**Hand-over after the visit to the training-robot customer**

They are a specialist maker who sells to robotics labs through dealers. They need a stationary humanoid upper body that changes its own height. Operators steer it to record training data, and learned programs then run on it. Volume is 200 a year.

**What it must do**
- 19 body joints and 11 in each hand, to match their data format.
- Shoulders 370 to 460 mm apart; at least 650 mm from shoulder to fingertip.
- Hold 1 kg gripped in each hand with the arms straight out.
- Arm joints reach at least 160 deg/s.
- Bow at least 60 degrees forward, and stay there loaded while the operator pauses for minutes.
- At least 350 mm of height travel, for seated and standing benches.

**Where it lives**
- Indoors, up to 30 °C, running whole shifts.
- No holes in the lab floor. It must fit an 800 x 800 mm footprint and weigh 100 kg at most.
- It runs from the lab's separate 48 V, 1000 W supply, with no mains inside.

**Safety**
- Someone 3 m away must be able to stop it.
- After a stop or a power cut the trunk stays up. The arms may sink slowly.
- Finger gaps at the height adjustment follow ISO 13854.

**Given parts**
- Main computer, 117 x 112 x 37 mm, on a 75 mm square hole pattern.
- Stereo camera, 125 x 27 x 30 mm, and its vision computer, 100 x 79 mm.

**Service and cost**
- Dealers' technicians must be able to change a failed joint drive on site with hand tools.
- Build cost should stay under 25,000 euro.

The maker has general machining, sheet-metal and assembly shops. Outside suppliers cover casting, forging, plastics, rubber, printing, electronics and surface treatment.

The designer's answer:

## What the loaded arms ask of each joint

The links are 270 mm from shoulder to elbow, 270 mm to the wrist and 199 mm to the fingertip: 739 mm in all. A load in the palm sits 626 mm from the shoulder. It asks 9.81 N x 0.626 m = 6.1 N m there, and the arm itself adds about 13 N m. The waist is the hard case. Bowed 78 degrees with both loaded arms level, its pitch axis carries an estimated 88 N m, still to be tested.

## Standing free on a lab floor

Bolting down is ruled out, so weight and foot spacing must do the work. The feet stand 330 mm from the centre each way, under a 720 mm square steel plate. An estimated 80 kg resists tipping with 80 x 9.81 x 0.33 = 259 N m, against 88 N m. Whether the 171 N m left cover a push or a hard stop with the column up is still to be worked out. The 10 mm plate weighs about 41 kg. At 15 mm it would add 20 kg and use up the mass limit.

A bought telescopic column gives 420 mm of travel. Its screw locks itself, so a power cut can't drop the body. At the lowest setting 25 mm stay open above the fixed tube.

## Main choices

| Question | Chosen | Rejected, and why |
|---|---|---|
| Joint gearing | Strain-wave, 50:1 to 120:1 | 10:1 planetary: 88 N m needs 8.8 N m at the motor; the 60 mm motor is rated 0.95 |
| Waist | Three drives in series, pitch and yaw crossing | Larger pitch gear: the 87 mm drive clears the yoke plate by 1 mm, so the whole torso would rise |
| Wrist | One drive in the forearm with crank and rod, one in the wrist block | Two 32 mm drives side by side: axes at least 32 mm apart instead of crossing |
| Fingers | A geared servo in every joint | Tendons: eleven more drives in a forearm 45 mm wide inside |
| Covers | Powder-printed | Moulds: at perhaps 20,000 euro each, one adds 100 euro to every robot of the first year |

## One drive layout, three sizes

Thirteen joints share one layout: crossed-roller output bearing, short-cup gear, frameless motor, two encoders and a driver board. This serves the cost aim, because three sizes cover the waist, arms and forearms with catalogue gears. Wrists and neck use bought miniature actuators.

| Axis | Worst load, N m (estimates) | Drive rated / peak, N m |
|---|---|---|
| Waist pitch | 88 | 75 / 110 |
| Waist roll | 60: both arms to one side 38, a 16° lean 22 | 75 / 110 |
| Waist yaw | 38, both arms to one side in a deep bow | 75 / 110 |
| Shoulder pitch, roll | 19 | 20 / 40 |
| Upper-arm yaw | 8 | 20 / 40 |
| Elbow | 8 | 8 / 23 |
| Forearm rotation | under 2 | 4 / 6.4 |
| Wrist, both | 1.6 | 2.5 / 6 |
| Neck, both | 1.4 | 2.5 / 6 |
| Finger root | 9.81 / 4 x 0.093 = 0.23 | 0.5 / 1.2 |

The waist gear bears 75 N m as a mean and 117 as a repeated peak. Loaded, level arms may therefore stay beyond a 45 degree bow for only 10 s in a minute under motor power. For longer pauses the brake holds 1.1 x 120 = 132 N m. Shoulder pitch at 320 deg/s turns its gear at 320 / 6 x 80 = 4,270 rpm, of 6,500 allowed. Waist roll and yaw at 280 deg/s run at 5,600 rpm, exactly their limit.

Only the waist drives have brakes. Brakes in ten arm drives would add weight where it costs torque, and the brief lets the arms sink.

## From cradle to fingertip

The roll drive sits in a cradle between two plates, and the pitch drive between two yoke ears. Each has an idler bearing opposite its output. The waist link joins both housings. Its neck, counted as 24 x 24 mm without the apron, sees 110,000 / (24³ / 6) = 48 MPa at peak torque. Roll at its peak too makes 96 MPa, against a yield near 500; fatigue at the notches isn't worked out yet.

Two 5 mm plates, 72 mm apart inside, form the torso and clamp the shoulder seats, neck plate and base. The shoulders stand 416 mm apart.

The wrist rod works on a 16 mm crank. At 55 degrees the lever shrinks to 9.2 mm, and 6 N m becomes 650 N. It acts 1.9 mm out on pins 4.12 mm thick: 650 x 1.9 / 6.9 = 180 MPa in bending, so the crank and wrist block that carry them are 7075. The pins' sharp roots need a radius and a fatigue sum.

In the fingers, keys on the servo outputs carry the torque, and M2 screws only hold the links on.

## How 200 a year are made

| Pieces | Material | Process, and what it asks of the shape |
|---|---|---|
| Drive housings, gear cases, shields, covers; forearm posts | 6061-T6 | Turned; a housing's stator and bearing bores share a chucking |
| Rotor shafts, encoder rods | Stainless 303 | Turned; drive flats milled on the shafts |
| Waist, neck, shoulder, arm and hand links | 7075-T6 | Milled; inside corners take a cutter's radius. Upper arm and its flange turned |
| Wrist block, crank | 7075-T6 | Milled, hard anodised for the rod's pins |
| Wrist rod | Phosphor bronze | Milled, eyes reamed |
| Column and mounting plates, torso base, neck plate, head bracket | 6061-T6 | Milled |
| Torso frames, computer tray | 6061-T6 | Laser-cut flat, tapped, anodised |
| Floor plate | S235 | Laser-cut, tapped, powder coated |
| Switchgear tray, cover | DC01 | Laser-cut, bent, powder coated |
| Shells, sleeves, clamps | PA12 | Powder-printed; undercuts are free |
| Fingertips | NBR | Moulded round a core |
| Circuit boards | FR4 | Reflow |

Milling and turning need no casting tools, and the castings' bearing seats would be machined anyway.

## Power, stopping and cables

The 48 V supply enters a box behind the column, where 1000 / 48 = 21 A meets a 30 A fuse. The stop station hangs on a 5 m lead. A stop first ramps all axes down. After 0.5 s two contactors cut the drives and the lift, whatever the computer does. The waist brakes then close, while the sinking arms drive their motors into a 0.22 ohm resistor.

Power and data trunks coil inside the column to follow the lift. They end at the chest's power board and computer. From the board each waist drive has a cable of its own, and each arm a chain of cables from drive to drive, which loops outside the joints. Clamps take the pull at the torso base, shoulder and wrist. Every lead across a finger joint has a service loop.

The main computer and the braking resistor share a tray that comes out backward, next to two 40 mm fans.

## Assembly and a drive change

1. Build and calibrate the drives on the bench.
2. Wire the box, erect the column and lower the cradle onto a round and a diamond pin.
3. Add yoke, torso, neck and head.
4. Build each arm from shoulder to wrist, with shims that leave the wrist block free to turn but not to shift, and fit the finished hand.
5. Plugs go in and cables are clamped as each link is fitted; shells that would block a plug go on after it. Last, sweep all axes and store the zeros.

To change one of the thirteen drives, a technician takes off the covers, the idler support where there is one (its bearing slides off the drive by hand), and whatever the drive carries; at the waist that is the whole torso, with head and arms an estimated 25 kg at most, a lift for two people. Then come one keyed plug, six or eight output screws and six or ten housing screws, all for hex keys. Wrist and neck actuators are screwed and plugged in too; most finger servos also need a snapped-on sleeve off, which has to be tried.

## Idler bearings that come off by hand

Bonded idler bearings would need heat and a puller, and heat is no hand tool. So the idler bearings, the wrists' too, slide onto their trunnions with 0.02 mm of play and no bond. Each wrist block could then shift 0.15 mm either way between the forearm plates, so a shim on each side holds it endways: 0.15 mm thick as drawn, and chosen to fit at assembly. How the sliding fit wears as the joints swing has to be tested.

## Check against the brief

| Target | Verdict |
|---|---|
| 19 body joints, 11 per hand | Met: 3 + 2 + 2 x 7 = 19, 4 x 2 + 3 = 11 |
| Shoulders 370 to 460 mm | Met, 416 |
| Reach 650 mm | Met, 739 |
| 1 kg per hand, arms out | To be tested; shoulder and elbow have almost no margin on rated torque; friction grip and thumb load to be worked out |
| Arm joints 160 deg/s | Met by rating, slowest 182 |
| Bow 60 degrees | Met, 78 |
| Loaded pause in the bow | To be tested; on the brake |
| Height travel 350 mm | Met, 420 |
| 800 x 800 mm footprint, free standing | Footprint met, 720 x 720; tipping when pushed is open |
| 100 kg | Met by estimate, 80 |
| 48 V, 1000 W, no mains | Layout met; power over a shift to be tested. Peaks of 31 A x 48 V = 1,488 W need the buyer's consent or a cap in the controller |
| Whole shifts at 30 °C | To be tested; the waist driver's transistors may reach 130 °C at 75 N m, and gear life there, above the rated 47, needs a sum |
| Stop from 3 m | Met, 5 m lead: 3 m, 0.7 past the robot and 1 up to the hand make 4.7 |
| Trunk holds, arms sink slowly | To be tested; at an estimated 35 deg/s the fingertips sink at 0.45 m/s, and the buyer must say if that is slow enough |
| ISO 13854 finger gap | 25 mm drawn, exactly the limit; the column's lower stop needs a plus-only tolerance |
| Given computers and camera | Met, drawn at the given sizes and 75 mm holes |
| Drive change with hand tools | Layout met: hex keys fit the screws, and idler bearings slide off by hand; the wear of their fit and taking off the finger sleeves are to be tested. A waist drive needs the torso lifted off, 25 / 2 = 12.5 kg for each of two people |
| 25,000 euro | Not costed; served by the shared drive layout, catalogue gears, printed covers and machining from stock |

These weak spots stay open:
- Work in a deep, loaded bow is time-limited; is 10 s in a minute enough for the buyer?
- The chin meets the collar at a 31 degree nod, so the controller must keep them apart; a hard stop isn't in the model yet.
- There is no wrist force sensor; torque is estimated from motor current.
- Gear ratings, and whether this series comes in 80:1 and 120:1, need checking against the catalogue before ordering. At 100:1 the waist brake would hold 110 N m, and speeds need new sums.

design.py (build123d, millimetres) builds the pieces and their assembly, and ends with product, the parts list, where each made piece names the folder of its shop programs. Its other words: bodies: what moves as one, the first standing still; joins: how the copies of a body hold; joints: a tree, each at 0 in the pose drawn; loops: pins that close a linkage; couples: gears, screws, belts and cables; cables: drawn only; order: each copy with the way it comes from, and how far; show: about six seconds of the product at work; yearly: how many are made in a year; spec: the ratings, loads, sizes and flows of such a product; drives: what moves each axis; tools: tool points with their payload. Part 1 of 5:

FILE: design.py
"""Stationary humanoid upper body: 19 body axes and two hands of 11 axes each, on a lifting column."""

import math
from bisect import bisect
from collections import defaultdict
from functools import cache
from itertools import accumulate
from typing import NamedTuple

from build123d import *


X, Y, Z = Vector(1, 0, 0), Vector(0, 1, 0), Vector(0, 0, 1)
CUT, KEEP = Mode.SUBTRACT, Mode.INTERSECT
SIDES = {-1: "right", 1: "left"}

# ---------------------------------------------------------------- skeleton
LOWEST, LIFT, LIFT_POSE = 600, 420, 105  # the mounting plate above the floor, the column's stroke, and how far it is run out
ROLL_RISE = 79  # mounting plate to waist roll axis
PITCH_RISE = 85  # waist roll axis to waist pitch axis
YAW_RISE = 52  # waist pitch axis to the yaw output
SHOULDER_X, SHOULDER_Z, SHOULDER_CANT = 208, 313, 20
YOKE_REACH = 53  # shoulder pitch output to roll axis
ARM_OFFSET, ARM_DROP = 50, 106  # roll axis to the upper-arm yaw output
UPPER_ARM = 270
ELBOW_OFFSET, ELBOW_DROP = 28, 97  # elbow axis to the forearm output
FOREARM = 270
NECK_Z, NECK_LENGTH = 438, 67
KNUCKLE_Z, FINGER_PITCH, FINGER_FAN, PHALANX, THUMB_LINK = -106, 21, 3, 45, 41
THUMB_Y, THUMB_Z = 24, -56

# The controller's ranges. It also keeps links apart: under this head the chin reaches the collar at a nod of 31 degrees. The hard stops behind the ranges are left out
RANGES = {
    "waist roll": (-16, 16), "waist pitch": (-48, 78), "waist yaw": (-47, 47), "neck yaw": (-60, 60), "neck pitch": (-60, 60),
    "shoulder pitch": (-117, 207), "shoulder roll": (-36, 160), "arm yaw": (-148, 148), "elbow": (-12, 143),
    "forearm": (-153, 153), "wrist roll": (-55, 55), "wrist pitch": (-55, 55), "finger": (-10, 90),
}
ARM_AXES = ("shoulder pitch", "shoulder roll", "arm yaw", "elbow", "forearm", "wrist roll", "wrist pitch")
FINGERS = ("index", "middle", "ring", "little")
TRUNK_POSE = {"waist roll": 0, "waist pitch": 4, "waist yaw": 0, "neck yaw": -12, "neck pitch": 6}
ARM_POSE = {-1: (49, 33, -30, 42, 5, -3, 0), 1: (59, 23, -35, 66, 27, -15, 25)}
HAND_POSE = {
    -1: {"index": (-3, 3), "middle": (-3, 3), "ring": (-3, 3), "little": (-3, 6), "thumb": (30, 40, 0)},
    1: {"index": (5, 50), "middle": (8, 85), "ring": (8, 85), "little": (8, 85), "thumb": (88, 45, 25)},
}

# ---------------------------------------------------------------- screws and bearings
# Cap screws are class 12.9, countersunk ones A4-80; all go in with medium threadlocker.
PITCH = {2: 0.4, 2.5: 0.45, 3: 0.5, 4: 0.7, 5: 0.8, 6: 1, 8: 1.25, 10: 1.5}
CLEARANCE = {2: 2.4, 2.5: 2.9, 3: 3.4, 4: 4.5, 5: 5.5, 6: 6.6, 8: 9}
CAP_HEAD = {2: 3.8, 2.5: 4.5, 3: 5.5, 4: 7, 5: 8.5, 6: 10, 8: 13}  # ISO 4762
HEX_KEY = {2: 1.5, 2.5: 2, 3: 2.5, 4: 3, 5: 4, 6: 5, 8: 6}
SUNK_HEAD = 2.24  # ISO 10642, times the thread
DRILL_POINT = math.tan(math.radians(20))  # 140 degree carbide drills
BEARINGS = {"6800": (10, 12.9, 19, 5), "6902": (15, 19.2, 28, 7), "686": (6, 8.2, 13, 5)}  # bore, inner ring, outside, width
LEAD_IN = 0.4
BEARING_PRESS, SOFT_PRESS = 0.01, 0.14  # interference on a diameter: a bearing ring, rubber
SLIP = 0.03  # play of a pilot on its diameter
GLUE = 0.02  # gap of a bonded seat, a side
PINS, PIN_FIT = {3: 8, 4: 10}, 0.02  # ISO 2338: length by diameter; one hole is reamed so much under size, the other so much over


def at(x, y, z, way=Z, across=None):
    """A place whose z axis points along way."""
    return Location(Plane((x, y, z), x_dir=across, z_dir=way))


def polar(r, angle):
    return r * math.cos(math.radians(angle)), r * math.sin(math.radians(angle))


def on_circle(r, angles, z, way=Z):
    return [at(*polar(r, a), z, way) for a in angles]


class Bolts(NamedTuple):
    """A pattern of screws: where their heads bear, thread, clamped length, screw length, and "cap" or "sunk"."""

    places: list
    d: float
    grip: float
    length: float
    head: str = "cap"

    def moved(self, frame):
        return self._replace(places=[frame * p for p in self.places])


class Dowels(NamedTuple):
    """Pins across a joint face. Each place lies in that face, and looks out of the piece that they are pressed into."""

    places: list
    d: float

    def moved(self, frame):
        return self._replace(places=[frame * p for p in self.places])


class Wiring(NamedTuple):
    """The motor's way to a driver board, in the board's frame."""

    lead: float  # outside diameter of the motor's PTFE leads
    lead_r: float  # where they come up
    bore: float  # of the bush and the board's hole
    pitch: float  # of their solder holes
    hole: float
    motor_x: float
    thermistor: tuple


class Gear(NamedTuple):
    """A short-cup strain wave gear set, in the catalogue sizes of the CSD-2A series."""

    size: int
    ratio: int
    r: float  # of the circular spline
    length: float
    spline: float  # widths of the circular spline and the wave generator
    wave: float
    bolt_r: float
    holes: int
    cup: float  # radius of the flexspline
    boss: float  # the cup's boss: thickness, radius and bore
    boss_r: float
    bore_r: float
    cup_bolt_r: float
    cup_screws: int
    cup_screw: tuple  # thread and length


class Module(NamedTuple):
    """A joint module. Its z axis runs from the output face to the rear cover. The inside is"""

    name: str
    gear: Gear
    stator: float  # radius of the frameless motor
    rotor: float
    stack: float
    barrel: float
    floor: float  # where the cup sits on the output ring
    flange_end: float
    barrel_end: float
    mount_length: float
    tie_length: float
    output_r: float
    output_angles: tuple
    output_thread: float
    dowel_angle: float
    board_r: float
    idler: str = "6800"
    lid: float = 2.5  # the rear cover's lid, wall, flange and screws
    wall: float = 1.5
    foot: float = 2
    cover_angles: tuple = (60, 180, 300)
    brake: bool = False

    outer = property(lambda m: m.gear.r + 1)
    race = property(lambda m: m.gear.bolt_r - 6)
    cup_room = property(lambda m: m.gear.bolt_r - 4.5)  # the catalogue's least room round the flexspline
    case_pilot = property(lambda m: m.gear.bolt_r - 3)
    bearing_end = property(lambda m: m.floor + 2)
    spline_end = property(lambda m: m.floor + m.gear.length)
    front_bearing = property(lambda m: m.spline_end + 2)
    stack_start = property(lambda m: m.spline_end + 9)
    length = property(lambda m: m.barrel_end + 15.5 + m.lid)
    board_z = property(lambda m: m.barrel_end + 7)
    cap_r = property(lambda m: m.board_r + 0.5 + m.wall)
    wiring = property(lambda m: WIRING[m.board_r])


SIZE_25 = Gear(25, 120, 42.5, 17, 7, 6.35, 37.5, 12, 31.5, 2, 20, 10, 15, 9, (5, 8))
SIZE_20 = Gear(20, 80, 35, 14, 6, 5.2, 31, 12, 25.5, 2, 16, 8, 12, 9, (4, 8))
SIZE_17 = Gear(17, 50, 30, 12.5, 5, 5, 27, 8, 21.5, 1.7, 13.6, 5.5, 9.75, 8, (4, 6))
WAIST = Module("Waist", SIZE_25, 30, 18, 15, 34, 10, 33, 74.5, 30, 25, 25, tuple(22.5 + 45 * k for k in range(8)), 4, 0, 22.5,
               idler="6902", lid=5, wall=3.5, foot=4, cover_angles=tuple(range(30, 360, 60)), brake=True)
SHOULDER = Module("Shoulder", SIZE_20, 25, 15, 14, 28.7, 9, 27, 52, 25, 20, 21, tuple(90 * k + d for k in range(4) for d in (-13, 13)), 3, 45, 22.5)
ELBOW = Module("Elbow", SIZE_17, 19, 11, 12, 23, 8, 24.5, 48, 25, 16, 15, tuple(range(0, 360, 60)), 3, 30, 16.5)
PILOT_R, PILOT_HEIGHT = 8, 1.5
DOWEL_D, DOWEL_HEIGHT = 3, 2.5
RUNNING_GAP = 1.5  # output face to the fixed bearing ring
SHAFT_BORE, GEAR_SEAT, BEARING_SEAT, SHAFT_SHOULDER, ROTOR_SEAT, ROTOR_COLLAR = 2.5, 4, 5, 6.25, 7, 7.8  # radii
BEARING_R, BEARING_WIDTH, BEARING_LIP = 9.5, 5, 8.4  # 6800
TIGHT_SEAT = BEARING_R - BEARING_PRESS / 2  # K7
WINDING, WINDING_GAP, BEARING_BOSS = 4, 1, 10.8  # the heads of the coils stand round the bosses of both bearings
SPLINE_LIP = 3  # gear case and housing each take the circular spline by a lip
SHIELD_SPIGOT, SHIELD_RIM, SHIELD_FLANGE, SHIELD_FLOOR, BOARD_LEDGE = 4, 2, 2, 3, 4.5
# The rotor's ring magnet has the motor's 14 poles: it has no field on the axis, where the output's magnet is read.
RING_Z, RING_HEIGHT, RING_R = 3.4, 1.6, 9
MAGNET_Z, MAGNET_HEIGHT, MAGNET_R, MAGNET_POCKET, ROD_R = 2.8, 2, 1.5, 1, 2
BOARD, BOARD_TURN = 1.6, Rot(0, 0, 90)
IDLER_FLOAT = 0.3  # the idler bearing finds its own place on the trunnion
IDLER_PLAY = 0.02  # on the trunnion's diameter, f7: the bearing slides on and off by hand
GEAR_FLAT, BRAKE_FLAT = 3.5, 5.6  # drive flats of the rotor shaft, from its axis
# XT30 (2+2) pair. The socket lies on the board and looks along the module's x; the plug is moulded onto the cable that comes and the one that goes on.
SOCKET, SOCKET_PROUD, SOCKET_PLAY, SOCKET_DEPTH = (14.5, 13.6, 5.6), 5, 0.4, 6.5
SOCKET_PINS = [(-13, -4.3, 1.5), (-13, 0.7, 1.5), (-13.9, 4.9, 0.6), (-12.1, 4.9, 0.6)]  # plus, minus and the bus pair: from the mouth, across, diameter
PLUG, PLUG_OUTLET = (16, 13.6, 6.4), 13
WIRING = {SHOULDER.board_r: Wiring(1.8, 17.5, 5, 5.4, 1.75, -11, (-12.3, 10)), ELBOW.board_r: Wiring(1.4, 13.3, 3.6, 4.6, 1.15, -8.2, (-7.8, 7.3))}  # 1 and 0.5 mm2
LEAD_ANGLE, LEAD_SLOT, BUSH_WALL, BRAKE_PLUG = 112, 8, 0.6, (7.5, 16.5)
BRAKE_R, BRAKE_HEIGHT, HUB, HUB_R, HUB_LENGTH = 27, 14.5, 15, 9.8, 10
CHAIN_D, LOWER_CHAIN_D = 5, 4  # cables of the waist and the arms, and from the elbow on
ROLL_FACE, SHOULDER_FACE, ELBOW_FACE = 45, 37, 33.5  # output faces from the middle of their links

# Miniature actuator of wrist and neck
MINI_R, MINI_LENGTH, MINI_OUTPUT_R, MINI_PILOT_R, MINI_PILOT_HEIGHT = 16, 37, 11, 4.1, 1
MINI_OUTPUT_BOLT_R, MINI_REAR_BOLT_R, MINI_ANGLES = 8, 12, (45, 135, 225, 315)
MINI_SOCKET_Z, MINI_SOCKET_R = 29, 12.5  # a sunk socket on each side of the barrel

# ---------------------------------------------------------------- stand and waist
FOOT_HEIGHT, FOOT_SPAN, FLOOR_PLATE, FLOOR_THICK = 16, 330, 720, 10
DECK = FOOT_HEIGHT + FLOOR_THICK
COLUMN_X, COLUMN_Y, COLUMN_CORNER, COLUMN_WALL, COLUMN_STEP = 68, 55, 26, 4, 7
COLUMN_FLANGE, COLUMN_CAP, COLUMN_HEAD, COLUMN_PLAY, COLUMN_DOOR = 8, 12, 20, 0.2, 30
PLATE_X, PLATE_Y, TOP_THICK, UNDER_THICK = 100, 77, 12, 10
COLUMN_TOP, COLUMN_FOOT = -TOP_THICK - UNDER_THICK, DECK + COLUMN_FLANGE - LOWEST  # of the moving stage, from the mounting plate
FINGER_GAP = 25  # ISO 13854: stays open between the column plate and the fixed stage.
COLUMN_MOUTH = LOWEST + COLUMN_TOP - FINGER_GAP  # of the fixed stage, from the floor
PORTS = [(a * 47, b * 35) for a in (-1, 1) for b in (-1, 1)]
CABLE_HOLE, CABLE_Y = 36, 21
POWER_TRUNK_D, DATA_TRUNK_D, SQUEEZE = 8, 6, 0.2  # a clamp's groove is so much smaller than its cable
GROMMET_WAYS = {POWER_TRUNK_D: (-6, 4), DATA_TRUNK_D: (4, -5)}  # where each trunk passes the grommet
TRUNK_GROOVES, TRUNK_CLAMP = {CHAIN_D: -13.5, POWER_TRUNK_D: -1, DATA_TRUNK_D: 12}, (37, 14, 11)  # each cable's place across the clamp
# The switchgear's box behind the column: half width, front, back, height, sheet and bend radius, the cover's flanges.
BOX_X, BOX_FRONT, BOX_BACK, BOX_HEIGHT, SHEET, BEND_R, BOX_FLANGE = 185, 100, 300, 75, 1.5, 1.5, 22
BOX_FLOOR, BOX_HOLE, BOX_HOLE_Z, PANEL_Z, LUG = DECK + SHEET, 24, DECK + 24, DECK + 42, 4
PANEL_HOLE = 22.3  # IEC 60947-5-1
PANEL_SPOTS = {"supply": -135, "network": 20, "guard": 90, "station": 145}
# Each unit of the switchgear: its length, width and height, and where it stands.
SWITCHGEAR = {"Fuse block": ((50, 36, 30), [(-135, 245)]), "Contactor": ((38, 36, 46), [(-135, 190), (-135, 140)]), "Terminal strip": ((54, 36, 30), [(5, 235)]),
              "Rail resistor": ((42, 29, 15), [(-60, 170)]), "Precharge resistor": ((42, 29, 15), [(-64, 212)]), "Safety relay": ((98, 120, 23), [(115, 185)])}
BOX_CLAMP = Pos(5, 185, BOX_FLOOR)
STATION, STATION_PLACE = (68, 106, 52), Pos(250, 150, DECK)
CRADLE_FACE, CRADLE_FOOT, CRADLE_X, CRADLE_SHIFT = 56.5, 17, 85, 3.5  # the waist link stands ahead of the cradle's middle
CRADLE_STEPS = [(88, 8), (66, 10), (56, 12), (46, 14), (36, 16), (26, 18)]  # top and thickness of each step
CRADLE_ROW = [(s * (21 + 11 * k), 28 + 13.5 * k) for s in (-1, 1) for k in range(4)]
LINK_WIDTH, LINK_R, APRON = 24, 42, 33
YOKE_X, YOKE_Y, YOKE_UNDER, YOKE_LIP, YOKE_LIP_Y, EAR_R, EAR_IN, EAR_OUT = 63, 46, 44.5, 35, 39, 31, 46, 60
CLAMP_X, CLAMP_Y, CLAMP_HEIGHT = 51, -33, 12

ROLL_DRIVE = at(0, -ROLL_FACE, 0, Y, -Z)
ROLL_AXIS = Pos(0, -CRADLE_SHIFT, ROLL_RISE)
PITCH_DRIVE = at(ROLL_FACE, 0, 0, -X, Y)
PITCH_HOUSING = PITCH_DRIVE * Rot(0, 0, 36)  # its plug points back and down, clear of the yoke
YAW_DRIVE = at(0, 0, YAW_RISE, Z, X)
FLOOR_BOLTS = Bolts([at(a * 86, b * 70, DECK + COLUMN_FLANGE) for a in (-1, 1) for b in (-1, 1)], 8, COLUMN_FLANGE, 20)
BOX_BOLTS = Bolts([at(a * (BOX_X + 15), y, DECK + SHEET) for a in (-1, 1) for y in (BOX_FRONT + 30, BOX_BACK - 30)], 4, SHEET, 8)
COLUMN_BOLTS = Bolts([at(x, y, -TOP_THICK) for x, y in PORTS], 8, UNDER_THICK, 25, "sunk")
PLATE_BOLTS = Bolts([at(a * 90, b * 36, 0) for a in (-1, 1) for b in (-1, 1)], 6, TOP_THICK, 20, "sunk")
CRADLE_FOOT_BOLTS = Bolts([at(a * 77, -CRADLE_FACE - 9, CRADLE_FOOT) for a in (-1, 1)], 6, CRADLE_FOOT, 25)
# A round and a diamond pin locate the front bracket; the rear one finds its place in its screws' clearance holes.
CRADLE_FOOT_DOWELS, DIAMOND_LAND = Dowels([at(a * 62, -CRADLE_FACE - 9, 0, Z, X) for a in (-1, 1)], 4), 1
CRADLE_BOLTS = Bolts([at(x, -CRADLE_FACE - 5.5, z, -Y) for x, z in CRADLE_ROW], 4, 5.5, 12)
CRADLE_DOWELS = Dowels([at(a * 37.5, -CRADLE_FACE, 48, -Y) for a in (-1, 1)], 4)
WAIST_COVER_BOLTS = Bolts([at(a * 25, -CRADLE_FACE - 3, ROLL_RISE + 20, -Y) for a in (-1, 1)], 3, 3, 8)
EAR_DOWELS = Dowels([at((EAR_IN + EAR_OUT) / 2, y, YOKE_UNDER) for y in (-8, 8)], 4)
EAR_BOLTS = Bolts([at((EAR_IN + EAR_OUT) / 2, y, YAW_RISE) for y in (-16, 0, 16)], 4, YAW_RISE - YOKE_UNDER, 16, "sunk")
SIDE_COVER_BOLTS = Bolts([at(EAR_OUT + 3, a * 10, 33, X) for a in (-1, 1)], 3, 3, 8)
CLAMP_BOLTS = Bolts([at(a * 6, -2, 5) for a in (-1, 1)], 3, 5, 10)
CLAMPS = [Pos(a * CLAMP_X, CLAMP_Y, YAW_RISE) for a in (-1, 1)]
BACK = Rot(0, 0, 180)

# ---------------------------------------------------------------- torso, from the waist pitch axis
FRAME_IN, FRAME_OUT = 36, 41
BASE_Z, BASE_THICK, BASE_X, BASE_NOTCH = YAW_RISE + WAIST.flange_end, 18, 56, 46
BASE_CLAMPS = {s: at(s * BASE_NOTCH, 0, BASE_Z + BASE_THICK / 2, X * s, Y) for s in SIDES}  # the trunks and the pitch drive's cable on the right, the roll drive's on the left
SEAT_FACE = -YOKE_REACH - SHOULDER.flange_end
SEAT_RING, SEAT_FOOT, SEAT_HALF = 14, 14, 28
NECK_PLATE_TOP, NECK_PLATE_THICK, NECK_PLATE_X = NECK_Z - NECK_LENGTH - MINI_LENGTH, 12, 24
SHELL, SEAM, RELIEF, BOSS_R = 3, 0.4, 1, 5.5
PANEL_X, PANEL_TOP, PANEL_RIM, COLLAR_X, NECK_HOLE, WELL_Z = 65, 297, 66, 76, 27, 348
COMPUTER, COMPUTER_Z, FAN, FAN_THICK, FAN_X, FAN_Z = (117, 37, 112), 212, 40, 10, 24, 296
TRAY, TRAY_WINDOW, CHOPPER = 5, 1, (56, 46, 24)  # the tray that the computer comes out on, the room round it in the frame, and the braking resistor behind it
COMPUTER_PORTS, PORT_Y = {"network": -40, "lift": -24, "head": -8, "fans": 8, "supply": 24, "buses": 40}, FRAME_OUT - 20
POWER_BOARD, POWER_Z, SPACER = (90, 90), 180, 6
POWER_PLUGS = {"drive rail": (-33, 6), "logic rail": (-35, -6), "right arm": (-35, 22), "left arm": (35, 22), "resistor": (35, 8), "waist pitch": (-35, -22), "waist yaw": (35, -6), "waist roll": (35, -22),
               "converter": (-8, 38), "neck": (6, 38), "buses": (24, 38)}
CONVERTER, CONVERTER_Z = (74, 22, 58), 268
# Rows of a sculpted body: height, half width, back, front, fullness.
CHEST = [(100, 80, 68, 74, 3.2), (126, 97, 77, 81, 3.2), (170, 106, 83, 84, 3.2), (210, 113, 85, 84, 3.2), (250, 108, 85, 83, 3.2),
         (290, 103, 80, 77, 3.2), (315, 98, 71, 65, 3.2), (335, 90, 59, 51, 3), (350, 68, 46, 38, 2.6), (368, 31, 31, 28, 2.1)]
PANEL = [(100, 63, 0, 84, 5), (125, 65, 0, 90, 5), (200, 65, 0, 92, 5), (262, 65, 0, 92, 5), (280, 63, 0, 88, 5), (291, 56, 0, 83, 5), (297, 45, 0, 78, 5)]
CUFF_END, CUFF_START, CUFF_Y, CUFF_Z = 90, 150, 51, 42

SHOULDERS = {s: Pos(s * SHOULDER_X, 0, SHOULDER_Z) * Rot(0, -s * SHOULDER_CANT, 0) for s in SIDES}
OUTWARD = {1: Location(), -1: Rot(0, 180, 0)}  # turns a left shoulder piece into place on the right
SEATS = {1: SHOULDERS[1], -1: SHOULDERS[-1] * BACK}
SHOULDER_PITCH_DRIVE = at(-YOKE_REACH, 0, 0, -X, -Z)
HANGER_X, HANGER_DROP = -95, 59  # the clip under the cuff that takes the shoulder loop's pull off its plug: along the pitch axis, and below it
BASE_BOLTS = Bolts([at(a * x, -FRAME_OUT, BASE_Z + BASE_THICK / 2, -Y) for a in (-1, 1) for x in (34, 49)], 4, 5, 12, "sunk")
SEAT_BOLTS = Bolts([at(SEAT_FACE - SEAT_RING - SEAT_FOOT / 2, -FRAME_OUT, z, -Y) for z in (-21, 21)], 4, 5, 12, "sunk")
NECK_PLATE_BOLTS = Bolts([at(a * 16, -FRAME_OUT, NECK_PLATE_TOP - NECK_PLATE_THICK / 2, -Y) for a in (-1, 1)], 4, 5, 12, "sunk")


def shell_bolts(spots, way=-1):
    return Bolts([at(x, way * (FRAME_OUT + 3), z, Y * way) for x, z in spots], 3, 3, 8)


def both(spots):
    return [(a * x, z) for x, z in spots for a in (-1, 1)]


PANEL_BOLTS = shell_bolts(both([(55, 252), (53, 114)]))
COLLAR_BOLTS = shell_bolts(both([(55, 308)]))
FLANK_SPOTS = [(77, 251), (76, 128)]
FLANK_BOLTS = {s: shell_bolts([(s * x, z) for x, z in FLANK_SPOTS]) for s in SIDES}
BACK_BOLTS = shell_bolts(both([(55, 308), (53, 114)]), 1)
BELLY_BOLTS = shell_bolts(both([(38, BASE_Z + BASE_THICK + 3)]))
COMPUTER_BOLTS = Bolts([at(a * 37.5, FRAME_OUT + TRAY, COMPUTER_Z + b * 37.5, Y) for a in (-1, 1) for b in (-1, 1)], 4, TRAY, 10)  # VESA 75
TRAY_BOLTS = Bolts([at(a * 54, FRAME_OUT + TRAY, COMPUTER_Z + b * 65, Y) for a in (-1, 1) for b in (-1, 1)], 4, TRAY, 10)
CHOPPER_PLACE = at(0, FRAME_OUT + TRAY, COMPUTER_Z, Y, X)
FAN_BOLTS = Bolts([at(a * 16, a * 16, FAN_THICK) for a in (-1, 1)], 3, FAN_THICK, 14)
FANS = [at(a * FAN_X, FRAME_OUT, FAN_Z, Y, X) for a in (-1, 1)]
POWER_HOLES = [(a * (POWER_BOARD[0] / 2 - 5), b * (POWER_BOARD[1] / 2 - 5)) for a in (-1, 1) for b in (-1, 1)]
POWER_PLACE = at(0, -FRAME_OUT - SPACER, POWER_Z, -Y, X)
POWER_BOLTS = Bolts([at(x, y, BOARD) for x, y in POWER_HOLES], 3, BOARD + SPACER, 12)
CONVERTER_BOLTS = Bolts([at(a * 30, -FRAME_OUT, CONVERTER_Z + a * 20, -Y) for a in (-1, 1)], 3, 5, 10)

# ---------------------------------------------------------------- neck and head, from the neck pitch axis
NECK_R, NECK_FOOT, NECK_WALL = 25, 5, 5
NECK_YAW_DRIVE = at(0, 0, -NECK_LENGTH, -Z, Y)
NECK_PITCH_DRIVE = at(19, 0, 0, -X, -Z)
NECK_UPRIGHT = 19 - MINI_LENGTH
HEAD_SHIFT = 12  # the head's own middle lies this far ahead of the axis
SKULL = Pos(0, -HEAD_SHIFT, 0)
HEAD = [(-52, 22, -30, 64, 2.4), (-41, 38, -12, 73, 2.6), (-22, 52, 14, 80, 2.8), (6, 62, 40, 84, 3.1), (32, 65, 58, 86, 3.3), (62, 65, 72, 86, 3.3),
        (98, 64, 80, 84, 3.2), (124, 63, 80, 78, 2.8), (143, 53, 68, 65, 2.4), (157, 35, 47, 44, 2.2), (164, 11, 15, 13, 2.1)]
BRIM = [(114, 56, 72, 20, 2.8), (124, 68, 86, 34, 2.8), (134, 64, 82, 34, 2.6), (154, 34, 48, 16, 2.3)]  # the ledge round the back of the skull
HEAD_WALL, SHELF_Z, SHELF = 4, 60, 5
TEMPLE, TEMPLE_RIM, TEMPLE_FACE = (2, 96, 52, 38), 4, 66.5  # the side windows: y, z, length and height; their rims
CAMERA, CAMERA_BACK, BASELINE, PLUG_LENGTH = (125, 27, 30), -65, 63, 24
CAMERA_Z = SHELF_Z - CAMERA[2] / 2
VISION, VISION_Y, VISION_Z = (100, 79), -20, SHELF_Z + SHELF + 6
VISION_FACE, VISION_TOP, VISION_PLUG, JACK_X = VISION_Y - VISION[1] / 2, VISION_Z + 8, 13, -41
VISION_PORTS = [(-30, 18, 8, [4.5]), (-8, 14, 17, [5, 13]), (9, 14, 17, [5, 13]), (28, 16, 15, [8])]  # x, width, height, and the heights of the mouths
USB_PORT, NETWORK_PORT = (at(x, VISION_FACE, VISION_TOP + mouths[0], -Y, X) for x, _, _, mouths in VISION_PORTS[1::2])
CROWN_HOLES = [(23, -50, 27, 27), (26, -2, 30, 42), (23, 44, 27, 27)]  # x, y, width, length
HEAD_BOLTS = Bolts([at(a * 17, y, SHELF_Z + SHELF) for a in (-1, 1) for y in (-6, 10)], 3, SHELF, 10)
CAMERA_BOLTS = Bolts([at(a * 42, CAMERA_BACK - 7, SHELF_Z + SHELF) for a in (-1, 1)], 3, SHELF, 10, "sunk")
VISION_BOLTS = Bolts([at(a * 38, VISION_Y + y, SHELF_Z, -Z) for a in (-1, 1) for y in (-8, 29)], 3, VISION_Z - SHELF_Z, 16)
SLEEVE_BOLTS = Bolts([at(NECK_UPRIGHT - NECK_WALL - 2, 0, z, -X) for z in (-52, -32)], 3, 2, 6)
GUARD_BOLTS = Bolts([at(-CAMERA[0] / 2 - 3, CAMERA_BACK - 5, CAMERA_Z + a * 9.5, -X) for a in (-1, 1)], 2.5, 3, 8)

# ---------------------------------------------------------------- arm
DISC_R, DISC_THICK, YOKE_BASE, YOKE_HALF, YOKE_SPLIT, YOKE_RIB = 32, 7, 13, 27, 25, 9
YOKE_FLARE = [(26, -YOKE_REACH), (26, -50), (29, -50), (45.5, -37.5), (54, -17)]  # radius about the pitch axis, and place along it
REAR_EAR_Y = SHOULDER.length + 1 - SHOULDER_FACE
SHOULDER_ROLL_DRIVE = at(0, -SHOULDER_FACE, 0, Y, Rot(0, 73, 0).x_axis.direction)  # its plug clears the rear ear and the cowl
ARM_YAW_DRIVE = at(ARM_OFFSET, 0, -ARM_DROP, Z, X)
REAR_EAR_BOLTS = Bolts([at(-44, YOKE_SPLIT + 4, z, Y) for z in (-12, 12)], 3, 4, 10)
REAR_EAR_DOWELS = Dowels([at(-44, YOKE_SPLIT, 0, Y)], 3)
RING_DEPTH, ROOT_R, COWL_WALL, CLIP_LENGTH, CLIP_DROP = 14, 4.2, 2, 8, 15
# The clamp for the shoulder loop's other end stands on the back of the bracket's leg: its place there, its length, and the cable's place from its screws.
LOOP_CLAMP_X, LOOP_CLAMP_Z, LOOP_CLAMP_LENGTH, LOOP_CABLE = 8.5, -57, 23, (7, 35.5)
LOOP_CLAMP_BOLTS = Bolts([at(0, 3, a * 8, Y) for a in (-1, 1)], 3, 3, 8)
COWL = [(-79, 13, 87, 37), (-66, 13, 87, 37), (-54, 13, 87.5, 37.5), (-38, 14, 86, 36), (-22, 20, 78, 31), (-8, 30, 65, 21), (0, 42, 54, 8)]  # height, inner, outer, half width
ELBOW_COVER = [(ELBOW.flange_end - ELBOW_DROP, -4, 60, 32), (-62, -4, 60, 32), (-48, -4, 60, 32), (-33, -1, 58, 30), (-17, 9, 52, 25), (-4, 21, 45, 16), (3, 30, 39, 6)]
ARM_FLANGE, ARM_SPIGOT, TUBE_FLANGE, TUBE_BORE, TUBE_BOLT_R = 6, 2, 4, 26, 32
TUBE = [(29, -12), (29, -50), (27, -76), (22.5, -108)]  # radius and height of the tapered link
FORK_TOP, FORK_BASE, FORK_FRONT, FORK_BACK, ELBOW_R = 43, 9, -11, 21, 29
FORK_ROOT_R = 6.2  # inside the fork's rounded shoulder, between bridge and cheek
TUBE_END, TUBE_WALL, TUBE_FOOT = ARM_DROP - UPPER_ARM + FORK_TOP, 3, 8
SLANT_ANGLE, ARM_CABLE_Z, ARM_SLOT, LINER_Y = 32, (-50, -98), (10, 22), (27, 22.5)
ARM_HOLES = [at(a * TUBE[-1][0], 0, TUBE_END + 12, X * a) for a in (-1, 1)]
TUBE_BOLTS = Bolts(on_circle(TUBE_BOLT_R, range(0, 360, 45), -ARM_FLANGE - TUBE_FLANGE, -Z), 3, TUBE_FLANGE, 10)
FORK_BOLTS = Bolts([at(a * x, y, FORK_TOP - FORK_BASE, -Z) for a in (-1, 1) for x, y in ((17, -4), (11, 14))], 3, FORK_BASE, 16)
FORK_DOWELS = Dowels([at(a * 17, 6, FORK_TOP) for a in (-1, 1)], 3)
ELBOW_EAR_DOWELS = Dowels([at(-ELBOW_FACE, 0, FORK_TOP - FORK_BASE / 2, -X)], 3)
ELBOW_EAR_BOLTS = Bolts([at(-ELBOW_FACE - 4, a * 6.5, FORK_TOP - FORK_BASE / 2, -X) for a in (-1, 1)], 3, 4, 8)
ELBOW_DRIVE = at(ELBOW_FACE, 0, 0, -X, Y)
FOREARM_DRIVE = at(0, ELBOW_OFFSET, -ELBOW_DROP, Z, Y)

# Forearm, from its output face; +x is the back of the hand.
WRIST_Z = ELBOW_DROP - FOREARM
FORE_IN, FORE_OUT, FORE_Y, FORE_FLANGE, FORE_NOSE = 22.5, 28.5, 22, 12, 10
CRANK, ROD_LENGTH, CRANK_PIN, PIN_PLAY, ROD_THICK = 16, 72, 2.1, 0.04, 3.2
WRIST_ROLL_DRIVE = at(FORE_IN - MINI_LENGTH, 0, WRIST_Z + ROD_LENGTH, X, Z)
BLOCK, BLOCK_Y, BLOCK_FLOOR = 18.5, 20, 4
WRIST_PITCH_DRIVE = at(0, BLOCK_Y - BLOCK_FLOOR - MINI_LENGTH, 0, Y, Z)
TRUNNION_R, TRUNNION_SHOULDER = 3, 4.1  # 686
WRIST_SHIM = (8, 6.1, IDLER_FLOAT / 2)  # outside, bore and thickness; one on each side holds the wrist block endways
FORE_BOLTS = Bolts([at(FORE_OUT, a * 14, -FORE_FLANGE / 2, X) for a in (-1, 1)], 3, 6, 12, "sunk")
POST_Y, POST_Z, POST_R = 13, WRIST_Z + 40, 4.5
POST_BOLTS = Bolts([at(FORE_OUT, -POST_Y, POST_Z, X)], 3, 6, 12, "sunk")
FORE_COVER_BOLTS = Bolts([at(FORE_OUT + 2, a * 17, -58, X) for a in (-1, 1)], 3, 2, 8)
FORE_BOARD, FORE_BOARD_Z = (57, 56), WRIST_Z + 60
FORE_BOARD_PLACE = at(0, FORE_Y, FORE_BOARD_Z, Y, X)
FORE_BOARD_HOLES = [(a * (FORE_IN + FORE_OUT) / 2, b * 24) for a in (-1, 1) for b in (-1, 1)]
FORE_BOARD_BOLTS = Bolts([at(x, y, BOARD) for x, y in FORE_BOARD_HOLES], 2, BOARD, 6)
FORE_PLUGS = {"chain": (-9, -22), "wrist roll": (12, -22), "wrist pitch": (-12, 20)}
# The hand's cable starts under the board, and three saddles hold it: on a forearm plate, on the wrist block and on a hand ear.
HAND_CABLE_D, HAND_SOCKET, HAND_SOCKET_MOUTH = 2.5, (7, 10), 4.5
LEAD_CLAMP_LENGTH, LEAD_CLAMP_REACH = 5, 4.5  # along the cable, and from the screw to the cable
LEAD_CLAMP_BOLTS = Bolts([at(0, 0, 2.5)], 2, 2.5, 6)
PLATE_CLAMP, BLOCK_CLAMP = at(FORE_IN, 5, FORE_BOARD_Z - HAND_SOCKET[1] - LEAD_CLAMP_REACH, -X, Z), at(8, -LEAD_CLAMP_REACH, BLOCK, Z, Y)
WRIST_WAY, WRIST_LEAD_D = WRIST_PITCH_DRIVE * at(BLOCK, 0, MINI_SOCKET_Z, X), 2  # the pitch drive's lead is plugged in through the block here.
WRIST_BUSH = (8.5, WRIST_LEAD_D - SQUEEZE, BLOCK - MINI_R - 0.1)  # hole, bore and length
FORE_CLIP = (14, 35, -19)  # grips the cable where it enters
FORE_COVER = [(6, 35, 35, 2.2), (-12, 38, 38, 2.8), (-40, 40, 38, 3), (-77, 37, 36.5, 3.2), (-107, 33, 35, 3.6), (-130, 29, 34, 4)]  # height, half width, half depth, fullness

# Hand, from the wrist centre; the left thumb lies toward -y.
PALM_START, PALM_WALL, PALM_X, PALM_THICK, HAND_EAR_Y, HAND_EAR_R = -34, 9, -7, 4, BLOCK_Y + 1, 12
PALM_END = KNUCKLE_Z + 12.5
THUMB_GAP = 11
EAR_CLAMP_Z, EAR_CLAMP_LEAN = -28, 25
PALM = [(PALM_START, 21), (-46, 21), (-46, 32), (-68, 40), (PALM_END, 41)]  # height and half width
HAND_COVER = [(-18, 31, 14), (-32, 36, 16.5), (-48, 41, 18), (-66, 43, 18), (-84, 44, 16.5), (-99, 43, 14)]  # height, half width, crown
HAND_EAR_BOLTS = Bolts([at(x, HAND_EAR_Y + 4, PALM_START - PALM_WALL / 2, Y) for x in (-6, 6)], 3, 4, 10, "sunk")
HAND_COVER_SPOTS = {1: [(0, -72), (-22, -73)], -1: [(13, -70), (26, -52)]}  # of the back and of the palm's pad
HAND_BOARD, HAND_BOARD_Y, HAND_BOARD_Z, HAND_BOARD_RISE = (26, 31), 18, -60, 2
HAND_BOARD_BOLTS = Bolts([at(a * 10, -12, BOARD) for a in (-1, 1)], 2, BOARD, 6)
HAND_INLET, HAND_INLET_HEIGHT, HAND_OUTLETS = (0, 9.4), 7.5, [(x, y) for y in (-4.6, 1.6) for x in (-8.1, 0, 8.1)]
FINGER_LEAD_D, LOOP_X, LOOP_Z, LOOP_LANE = 1, 3.6, -12.6, 1.3  # where a lead's service loop starts in its finger link, and how far its two strands lie apart.
HAND_DIMPLES = [(-22, -76, 9, 20), (20, -76, 10, 18), (-10, -50, 10, 22), (26, -46, 7, 12)]
WRIST_SWEEP, SLEEVE_GAP = 31.5, 0.15
SERVO_R, SERVO_Y, SERVO_TAIL, SERVO_OUTPUT_R, SERVO_HOLES = 7, 5, 27, 5.5, (17, 23)
CHEEK_IN, CHEEK_OUT, LINK_FLOOR, LINK_END, TIP_START, TIP_END, TONGUE, TONGUE_END = 5.5, 7.5, 2.5, -36, -13, -48, 4, -35
KEY, KEY_LENGTH, KEY_TOP, PIP, PIP_HOLE = 3.2, 10, 7, 0.5, 2.4  # the key on each face of a servo's output
FINGER_PIPS, THUMB_PIPS = [at(0, a * CHEEK_OUT, -14, Y * a, Z) for a in (-1, 1)], [at(a * 3.4, SERVO_R + LINK_FLOOR, -21, Y, Z) for a in (-1, 1)]
CATCH_LEAF, CATCH_ROOM = 0.8, 0.6  # the thumb sleeve's pips stand on a leaf that gives way.
CHEEK_BOLTS = Bolts([at(a * 4, a * CHEEK_OUT, 0, Y * a) for a in (-1, 1)], 2, 2, 6, "sunk")
SERVO_BOLTS = Bolts([at(SERVO_R + LINK_FLOOR, 0, z, X) for z in SERVO_HOLES], 2, LINK_FLOOR, 6, "sunk")
PALM_SERVO_BOLTS = Bolts([at(-SERVO_R - PALM_THICK, 0, z, -X) for z in SERVO_HOLES], 2, PALM_THICK, 8, "sunk")
THUMB_SERVO = Pos(0, 0, -THUMB_LINK) * Rot(0, 0, 90)
THUMB_WAY, THUMB_BUSH = Pos(0, 2, -SERVO_R - 1.5), (6.2, 4.4, -TIP_START - SERVO_R - 1.5)  # for the lead of that servo


# ================================================================ sketches and features
def outline(*corners):
    """A sketch through corners (u, v) or (u, v, radius)."""
    points = [Vector(c[0], c[1]) for c in corners]
    ends = []
    for k, (corner, p) in enumerate(zip(corners, points)):
        a, b = (points[k - 1] - p).normalized(), (points[(k + 1) % len(points)] - p).normalized()
        r, half = corner[2] if len(corner) > 2 else 0, math.radians(a.get_angle(b)) / 2
        ends.append((p + a * (r / math.tan(half)), p + (a + b).normalized() * (r / math.sin(half) - r), p + b * (r / math.tan(half))) if r else (p,))
    edges = []
    for here, after in zip(ends, ends[1:] + ends[:1]):
        if len(here) > 1:
            edges.append(Edge.make_three_point_arc(*here))
        if (after[0] - here[-1]).length > 1e-6:
            edges.append(Edge.make_line(here[-1], after[0]))
    face = Face(Wire(edges))
    return face if face.normal_at().Z > 0 else -face


def mirrored(*half):
    """An outline that is symmetric about its v axis, from its right half."""
    return outline(*half, *[(-c[0], *c[1:]) for c in half[::-1] if c[0]])


def oblong(u0, u1, v0, v1, r=0):
    return outline((u0, v0, r), (u1, v0, r), (u1, v1, r), (u0, v1, r))


def disc(r, u=0, v=0):
    return Face(Wire.make_circle(r, Plane((u, v, 0))))


def oval(u, v, width, height):
    return oblong(u - width / 2, u + width / 2, v - height / 2, v + height / 2, min(width, height) / 2)


def drop(a, ra, b, rb):
    """Two circles and their common tangents."""
    a, b = Vector(*a), Vector(*b)
    way, lean = (b - a).normalized(), math.degrees(math.acos((ra - rb) / (b - a).length))
    left, right = way.rotate(Axis.Z, lean), way.rotate(Axis.Z, -lean)
    return Face(Wire([Edge.make_three_point_arc(a + left * ra, a - way * ra, a + right * ra), Edge.make_line(a + right * ra, b + right * rb),
                      Edge.make_three_point_arc(b + right * rb, b + way * rb, b + left * rb), Edge.make_line(b + left * rb, a + left * ra)]))


def lug(r, *corners):
    """A circle about the origin with tangents to the first and the last of the corners, which run anticlockwise."""
    first, last = Vector(*corners[0][:2]), Vector(*corners[-1][:2])
    start = first.normalized().rotate(Axis.Z, -math.degrees(math.acos(r / first.length))) * r
    end = last.normalized().rotate(Axis.Z, math.degrees(math.acos(r / last.length))) * r
    points = [start, *(Vector(*c) for c in corners), end]
    return Face(Wire([*(Edge.make_line(p, q) for p, q in zip(points, points[1:])), Edge.make_three_point_arc(end, -(first + last).normalized() * r, start)]))


def merged(*faces):
    with BuildSketch() as sketch:
        add(faces)
    return sketch.sketch.faces()[0]


def blended(r, *faces):
    """The faces as one, with a radius in each corner where two of them meet."""
    face, own = merged(*faces), [v for f in faces for v in f.vertices()]
    return face.fillet_2d(r, [v for v in face.vertices() if min(v.distance_to(w) for w in own) > 0.01])


def slab(axis, start, end, face, bevels=(0, 0)):
    """The sketch drawn along an axis (X: y, z; Y: x, z; Z: x, y), with chamfers at its start and end."""
    way = {"X": X, "Y": Y, "Z": Z}[axis]
    plane = {"X": Plane.YZ, "Y": Plane.XZ, "Z": Plane.XY}[axis]
    solid = Solid.extrude(Pos(way * start) * (plane * face), way * (end - start))
    for level, size in zip((start, end), bevels):
        if size:
            solid = solid.chamfer(size, None, [e for e in solid.edges() if all(abs((e @ t).dot(way) - level) < 1e-4 for t in (0, 0.3, 0.7))])
    return solid


def prism(axis, start, end, *faces, mode=Mode.ADD, bevels=(0, 0)):
    add([slab(axis, start, end, f, bevels) for f in faces], mode=mode)


def spun(*corners):
    """A solid about Z from its half section (r, z) or (r, z, chamfer)."""
    points = []
    for k, c in enumerate(corners):
        p = Vector(*c[:2])
        points += [p + (Vector(*n[:2]) - p).normalized() * c[2] for n in (corners[k - 1], corners[(k + 1) % len(corners)])] if len(c) > 2 else [p]
    return Solid.revolve(Face(Wire.make_polygon([(p.X, 0, p.Y) for p in points])), 360, Axis.Z)


def turned(*corners, place=Location(), mode=Mode.ADD):
    add(place * spun(*corners), mode=mode)


def tube(inner, outer, start, end, place=Location(), mode=Mode.ADD):
    turned((inner, start), (outer, start), (outer, end), (inner, end), place=place, mode=mode)


def drilled(places, d, depth):
    add([p * spun((0, 0), (d / 2, 0), (d / 2, -depth), (0, -depth)) for p in places], mode=CUT)


def clearance(*patterns, sink=0):
    """Clearance holes, with countersinks, or with counterbores that reach sink above the heads' seats."""
    tools = []
    for b in patterns:
        r, head = CLEARANCE[b.d] / 2, SUNK_HEAD * b.d / 2 if b.head == "sunk" else CAP_HEAD[b.d] / 2 + 0.25
        seat = [(0, sink), (head, sink), (head, 0)] if sink else [(0, 0), (head, 0)] if b.head == "sunk" else [(0, 0)]
        tool = spun(*seat, (r, r - head if b.head == "sunk" else 0), (r, -b.grip), (0, -b.grip))
        tools += [p * tool for p in b.places]
    add(tools, mode=CUT)


def tap_depth(b):
    return math.ceil(2 * (b.length - b.grip + 1.5 * PITCH[b.d])) / 2


def tapped(*patterns, through=0):
    """Threads for the screws: blind, over a tap-drill hole with its point, or through a wall of that thickness."""
    tools = []
    for b in patterns:
        core, end = (b.d - PITCH[b.d]) / 2, -b.grip - (through or tap_depth(b))
        floor = [(0, end)] if through else [(core, end), (core, end - 2 * PITCH[b.d]), (0, end - 2 * PITCH[b.d] - core * DRILL_POINT)]
        tool = spun((0, -b.grip), (b.d / 2, -b.grip), (b.d / 2, end), *floor)
        tools += [p * tool for p in b.places]
    add(tools, mode=CUT)


def seat(place, r, depth, lip=0, through=0):
    """A bore with a lead-in and a shoulder, into the face at place; lip is the radius of the hole that goes on through."""
    floor = [(lip, -depth), (lip, -through), (0, -through)] if lip else [(0, -depth)]
    turned((0, 0), (r + LEAD_IN, 0), (r, -LEAD_IN), (r, -depth), *floor, place=place, mode=CUT)


def idler_seat(place, size, through):
    """The K7 seat of an idler bearing, with a lip for its outer ring."""
    _, _, outside, width = BEARINGS[size]
    seat(place, (outside - BEARING_PRESS) / 2, width, outside / 2 - 1.1, through)


def reamed(*patterns, pressed):
    """Blind holes for dowels, in the piece that they are pressed into or in the one that slips onto them."""
    tools = []
    for pins in patterns:
        r, depth = (pins.d + (-PIN_FIT if pressed else PIN_FIT)) / 2, PINS[pins.d] / 2 + 1
        tools += [p * Rot(0 if pressed else 180, 0, 0) * spun((0, 0), (r, 0), (r, -depth), (0, -depth - r * DRILL_POINT)) for p in pins.places]
    add(tools, mode=CUT)


def clip(place, d, foot):
    """A printed clip that grips a cable along the place's z. It stands on -x, and the cable is pushed in from +x."""
    r, half = d / 2, CLIP_LENGTH / 2
    add(place * slab("Z", -half, half, outline((-foot, -r - 2), (r + 0.5, -r - 2, 2), (r + 0.5, r + 2, 2), (-foot, r + 2))))
    add(place * slab("Z", -half, half, merged(disc(r - 0.05), oblong(0, d, -0.4 * d, 0.4 * d))), mode=CUT)


def ring_bore(place, m, depth, both_ways=False):
    """The bore that takes a module's barrel, and the threads for its flange."""
    r, end = m.barrel, m.flange_end + depth
    far = [(r, end - LEAD_IN), (r + LEAD_IN, end)] if both_ways else [(r, end)]
    turned((0, m.flange_end), (r + LEAD_IN, m.flange_end), (r, m.flange_end + LEAD_IN), *far, (0, end), place=place, mode=CUT)
    tapped(mount_bolts(m).moved(place))


def output_seat(place, m, bolts, sink=0):
    """Pilot, dowel hole and screw holes of a link that sits on a module's output."""
    seat(place, PILOT_R, PILOT_HEIGHT + 0.5)
    drilled([place * p for p in on_circle(m.output_r, [m.dowel_angle], 0)], DOWEL_D + 0.1, DOWEL_HEIGHT + 0.5)
    clearance(bolts.moved(place), sink=sink)

def output_bolts(m, grip, length, head="cap"):
    return Bolts(on_circle(m.output_r, m.output_angles, -grip, -Z), m.output_thread, grip, length, head)


def mount_bolts(m):
    holes, grip = m.gear.holes, m.mount_length - 6
    return Bolts(on_circle(m.gear.bolt_r, [360 * k / holes for k in range(holes) if k % (holes // 2)], m.flange_end - grip, -Z), 3, grip, m.mount_length)


def tie_bolts(m):
    head = m.flange_end - m.tie_length - 0.5
    return Bolts(on_circle(m.gear.bolt_r, (0, 180), head, -Z), 3, m.spline_end - head, m.tie_length)


def cup_bolts(m):
    g, (d, length) = m.gear, m.gear.cup_screw
    return Bolts(on_circle(g.cup_bolt_r, [360 * k / g.cup_screws for k in range(g.cup_screws)], m.floor + g.boss), d, g.boss, length)


def cover_bolts(m):
    return Bolts(on_circle(m.barrel - 2, m.cover_angles, m.barrel_end + SHIELD_FLANGE + m.foot), 2, SHIELD_FLANGE + m.foot, 2 * (SHIELD_FLANGE + m.foot))


def board_bolts(m):
    """In the board's frame, as is lead_place."""
    return Bolts(on_circle(m.board_r - 2.5, (90, 315), m.board_z + BOARD), 2, BOARD, 5)


def brake_bolts(m):
    return Bolts(on_circle(13.5, (90, 270), m.barrel_end + SHIELD_FLOOR), 2.5, SHIELD_FLOOR + SHIELD_SPIGOT, 10, "sunk")


def lead_place(m):
    return polar(m.wiring.lead_r, LEAD_ANGLE)


def socket_place(m):
    """The middle of the socket's mouth."""
    return Pos(m.board_r + SOCKET_PROUD, 0, m.board_z + BOARD + SOCKET[2] / 2)


def socket_holes(m):
    """Place and diameter of the board's holes for the socket's pins."""
    return [(*tuple((BOARD_TURN.inverse() * socket_place(m) * Pos(x, y)).position)[:2], d + 0.2) for x, y, d in SOCKET_PINS]


def lug_bolts(length, under=0):
    """The two screws of a unit with lugs, which clamp a sheet of that thickness under it."""
    return Bolts([at(a * (length / 2 + 7), 0, LUG) for a in (-1, 1)], 4, LUG + under, 12 if under else 8)


def trunk_clamp_bolts(under=0):
    """Between its three grooves; they clamp a sheet of that thickness too."""
    return Bolts([at(x, 0, TRUNK_CLAMP[2]) for x in (-8, 6)], 3, TRUNK_CLAMP[2] + under, 16)


def mini_output_bolts(grip, length, head="sunk"):
    return Bolts(on_circle(MINI_OUTPUT_BOLT_R, MINI_ANGLES, -grip, -Z), 2.5, grip, length, head)


def mini_rear_bolts(grip, length, head="sunk"):
    return Bolts(on_circle(MINI_REAR_BOLT_R, MINI_ANGLES, MINI_LENGTH + grip), 2.5, grip, length, head)


def mini_seat(place, bolts, sink=0):
    seat(place, MINI_PILOT_R, MINI_PILOT_HEIGHT + 0.3)
    clearance(bolts.moved(place), sink=sink)


# ================================================================ sculpted bodies
def section(z, x0, x1, y0, y1, n):
    """A level outline between an ellipse (n = 2) and a rectangle."""
    turns = [k * math.pi / 400 for k in range(801)]
    power = lambda v: math.copysign(abs(v) ** (2 / n), v) if abs(v) > 1e-9 else 0
    fine = [Vector((x0 + x1) / 2 + (x1 - x0) / 2 * power(math.sin(t)), (y0 + y1) / 2 + (y1 - y0) / 2 * power(math.cos(t)), z) for t in turns]
    run = [0, *accumulate((b - a).length for a, b in zip(fine, fine[1:]))]
    spots = [(bisect(run, s := run[-1] * k / 24) - 1, s) for k in range(24)]
    points = [fine[i] + (fine[i + 1] - fine[i]) * ((s - run[i]) / (run[i + 1] - run[i])) for i, s in spots]
    return Wire([Edge.make_spline(points, periodic=True, parameters=list(range(25)))])


def even(rows, count=16):
    """Rows at even steps, on curves that pass through the given ones and never overshoot them."""
    steps = [math.hypot(b[0] - a[0], max(abs(v - u) for u, v in zip(a[1:5], b[1:5]))) for a, b in zip(rows, rows[1:])]
    rates = [[(v - u) / h for u, v in zip(a, b)] for a, b, h in zip(rows, rows[1:], steps)]
    slopes = [rates[0], *([2 * p * q / (p + q) if p * q > 0 else 0 for p, q in zip(a, b)] for a, b in zip(rates, rates[1:])), rates[-1]]
    out = []
    for i in range(count):
        s, k = i * sum(steps) / (count - 1), 0
        while k < len(steps) - 1 and s > steps[k]:
            s, k = s - steps[k], k + 1
        t, h = s / steps[k], steps[k]
        out.append([(1 + 2 * t) * (1 - t) ** 2 * a + t * (1 - t) ** 2 * h * p + t * t * (3 - 2 * t) * b + t * t * (t - 1) * h * q
                    for a, b, p, q in zip(rows[k], rows[k + 1], slopes[k], slopes[k + 1])])
    return out


def sculpted(rows, wall=0, closed=(False, False)):
    """A smooth solid through rows (z, x0, x1, y0, y1, n). With wall: the room inside, which runs past the ends that aren't closed."""
    rows = even(sorted(rows))
    if wall:
        inner = []
        for k, row in enumerate(rows):
            a, b = rows[max(k - 1, 0)], rows[min(k + 1, len(rows) - 1)]
            lean = [math.atan2((b[i] - a[i]) * (-1) ** i, b[0] - a[0]) for i in range(1, 5)]
            rise = wall * math.sin(sum(lean) / 4)
            inner.append([row[0] + rise, *(row[i] - (-1) ** i * (wall - rise * math.sin(t)) / math.cos(t) for i, t in zip(range(1, 5), lean)), row[5]])
        inner[0][0] = max(inner[0][0], rows[0][0] + wall) if closed[0] else rows[0][0] - 1
        inner[-1][0] = min(inner[-1][0], rows[-1][0] - wall) if closed[1] else rows[-1][0] + 1
        rows = [r for r in inner if r is inner[0] or r is inner[-1] or inner[0][0] + 0.5 < r[0] < inner[-1][0] - 0.5]
    return Solid.make_loft([section(*r) for r in rows])


def upright(rows):
    return [(z, -w, w, -front, back, n) for z, w, back, front, n in rows]


def largest(part):
    """Drops the offcuts that a trim has left."""
    add(max(part.solids(), key=lambda s: s.volume), mode=Mode.REPLACE)


# ================================================================ standard parts
@cache
def make_screw(d, length, head="cap"):
    r, top = d / 2, 0 if head == "sunk" else d
    with BuildPart() as screw:
        if head == "sunk":  # ISO 10642
            turned((0, 0), (SUNK_HEAD * r, 0), (r, r - SUNK_HEAD * r), (r, -length, 0.1 * d), (0, -length))
        else:  # ISO 4762
            turned((0, top), (CAP_HEAD[d] / 2, top, 0.1 * d), (CAP_HEAD[d] / 2, 0), (r, 0), (r, -length, 0.1 * d), (0, -length))
        key = HEX_KEY[d] * (0.8 if head == "sunk" else 1)
        prism("Z", top - 0.5 * d, top, outline(*[polar(key / math.sqrt(3), a) for a in range(0, 360, 60)]), mode=CUT)
    return screw.part


@cache
def make_dowel(d):
    with BuildPart() as part:  # ISO 2338
        turned((0, 0), (d / 2, 0, 0.1 * d), (d / 2, PINS[d], 0.1 * d), (0, PINS[d]))
    return part.part


def make_diamond_pin(d):
    """Its head touches the hole with two lands only, and leaves it free toward the round pin."""
    r, land = d / 2, DIAMOND_LAND / 2
    with BuildPart() as part:
        add(make_dowel(d))
        prism("Z", PINS[d] / 2, PINS[d], *[outline((a * land, r), (a * 0.7 * r, 0), (a * land, -r), (a * d, -r), (a * d, r)) for a in (-1, 1)], mode=CUT)
    return part.part


def ball_track(r, width):
    """The groove round an inner ring of radius r, in which the balls hold it endways."""
    return [(r, width / 2 - 1.2), (r - 0.6, width / 2 - 0.6), (r - 0.6, width / 2 + 0.6), (r, width / 2 + 1.2)]


@cache
def make_inner_ring(size):
    bore, ring, _, width = BEARINGS[size]
    with BuildPart() as part:
        turned((bore / 2, 0, 0.2), (ring / 2, 0), *ball_track(ring / 2, width), (ring / 2, width), (bore / 2, width, 0.2))
    return part.part


@cache
def make_outer_ring(size):
    _, ring, outside, width = BEARINGS[size]
    with BuildPart() as part:  # with its balls and shields
        turned((ring / 2 + 0.05, 0.3), (outside / 2 - 1.3, 0.3), (outside / 2 - 1.3, 0), (outside / 2, 0, 0.2), (outside / 2, width, 0.2),
               (outside / 2 - 1.3, width), (outside / 2 - 1.3, width - 0.3), (ring / 2 + 0.05, width - 0.3), *ball_track(ring / 2 + 0.05, width)[::-1])
    return part.part


# ================================================================ joint modules
def roller_track(m):
    return (m.floor + RUNNING_GAP + 2) / 2


@cache
def make_output_ring(m):
    """Inner ring of the crossed-roller bearing: the output flange with pilot and dowel, and the seat of the cup."""
    track, spigot = roller_track(m), m.gear.bore_r - SLIP / 2
    with BuildPart() as part:
        turned((ROD_R + GLUE, 0), (0, 0), (0, -PILOT_HEIGHT), (PILOT_R - SLIP / 2, -PILOT_HEIGHT, 0.3), (PILOT_R - SLIP / 2, 0), (m.race, 0, LEAD_IN), (m.race, track - 2), (m.race + 2, track),
               (m.race, track + 2), (m.race, m.floor), (spigot, m.floor), (spigot, m.floor + PILOT_HEIGHT, 0.3), (ROD_R + GLUE, m.floor + PILOT_HEIGHT))
        turned((0, -DOWEL_HEIGHT), (DOWEL_D / 2, -DOWEL_HEIGHT, 0.3), (DOWEL_D / 2, 1), (0, 1), place=Pos(*polar(m.output_r, m.dowel_angle)))
        tapped(output_bolts(m, 0, 0), cup_bolts(m), through=m.floor - 1)
    return part.part


@cache
def make_bearing_ring(m):
    """Outer ring of the crossed-roller bearing, with the groove for its rollers. The screws' heads lie in scallops of its rim."""
    track, r, width = roller_track(m), m.race + 0.05, CAP_HEAD[3] + 0.5
    with BuildPart() as part:
        turned((m.race + 1.5, RUNNING_GAP), (m.outer, RUNNING_GAP, 0.6), (m.outer, m.bearing_end, 0.3), (m.case_pilot, m.bearing_end, 0.3), (m.case_pilot, m.floor), (r, m.floor),
               (r, track + 2), (r + 2, track), (r, track - 2), (r, RUNNING_GAP + 2), (m.race + 1.5, RUNNING_GAP + 2))
        for head in (p.position for p in mount_bolts(m).places + tie_bolts(m).places):
            prism("Z", 0, head.Z, Rot(0, 0, math.degrees(math.atan2(head.Y, head.X))) * oval(m.gear.bolt_r + width / 2, 0, 2 * width, width), mode=CUT)
        clearance(mount_bolts(m), tie_bolts(m))
    return part.part


@cache
def make_lip_seal(m):
    with BuildPart() as part:
        turned((m.race, RUNNING_GAP + 0.2), (m.race + 1.5, RUNNING_GAP + 0.2), (m.race + 1.5, RUNNING_GAP + 2), (m.race + 0.7, RUNNING_GAP + 2), (m.race, RUNNING_GAP + 0.8))
    return part.part


@cache
def make_gear_case(m):
    """The black band of a drive: it stands round the cup, and centres the circular spline on the output bearing."""
    pilot, bore, lip, seat_z = m.case_pilot - SLIP / 2, m.gear.r + SLIP / 2, m.spline_end - SPLINE_LIP, m.spline_end - m.gear.spline
    with BuildPart() as part:
        turned((m.cup_room, m.floor + 0.3), (pilot, m.floor + 0.3, 0.3), (pilot, m.bearing_end), (m.outer, m.bearing_end, 0.3), (m.outer, lip), (bore, lip, 0.3), (bore, seat_z), (m.cup_room, seat_z))
        clearance(mount_bolts(m), tie_bolts(m))
    return part.part


@cache
def make_circular_spline(m):
    g = m.gear
    with BuildPart() as part:
        turned((g.cup + 0.05, m.spline_end - g.spline), (g.r, m.spline_end - g.spline, 0.3), (g.r, m.spline_end, 0.3), (g.cup + 0.05, m.spline_end))
        clearance(mount_bolts(m), tie_bolts(m))
    return part.part


@cache
def make_flexspline(m):
    g, wall, bottom = m.gear, 0.6, m.floor + 0.8
    with BuildPart() as part:
        turned((g.bore_r, m.floor), (g.boss_r, m.floor), (g.boss_r, bottom), (g.cup, bottom), (g.cup, m.spline_end), (g.cup - wall, m.spline_end), (g.cup - wall, bottom + wall),
               (g.boss_r, bottom + wall), (g.boss_r, m.floor + g.boss), (g.bore_r, m.floor + g.boss))
        clearance(cup_bolts(m))
    return part.part


@cache
def make_wave_generator(m):
    start = m.spline_end - m.gear.wave
    with BuildPart() as part:
        turned((GEAR_SEAT, start), (m.gear.cup - 0.65, start, 0.3), (m.gear.cup - 0.65, m.spline_end), (GEAR_SEAT, m.spline_end))
        prism("Z", start, m.spline_end, oblong(GEAR_FLAT + GLUE, GEAR_SEAT + 1, -3, 3))
    return part.part
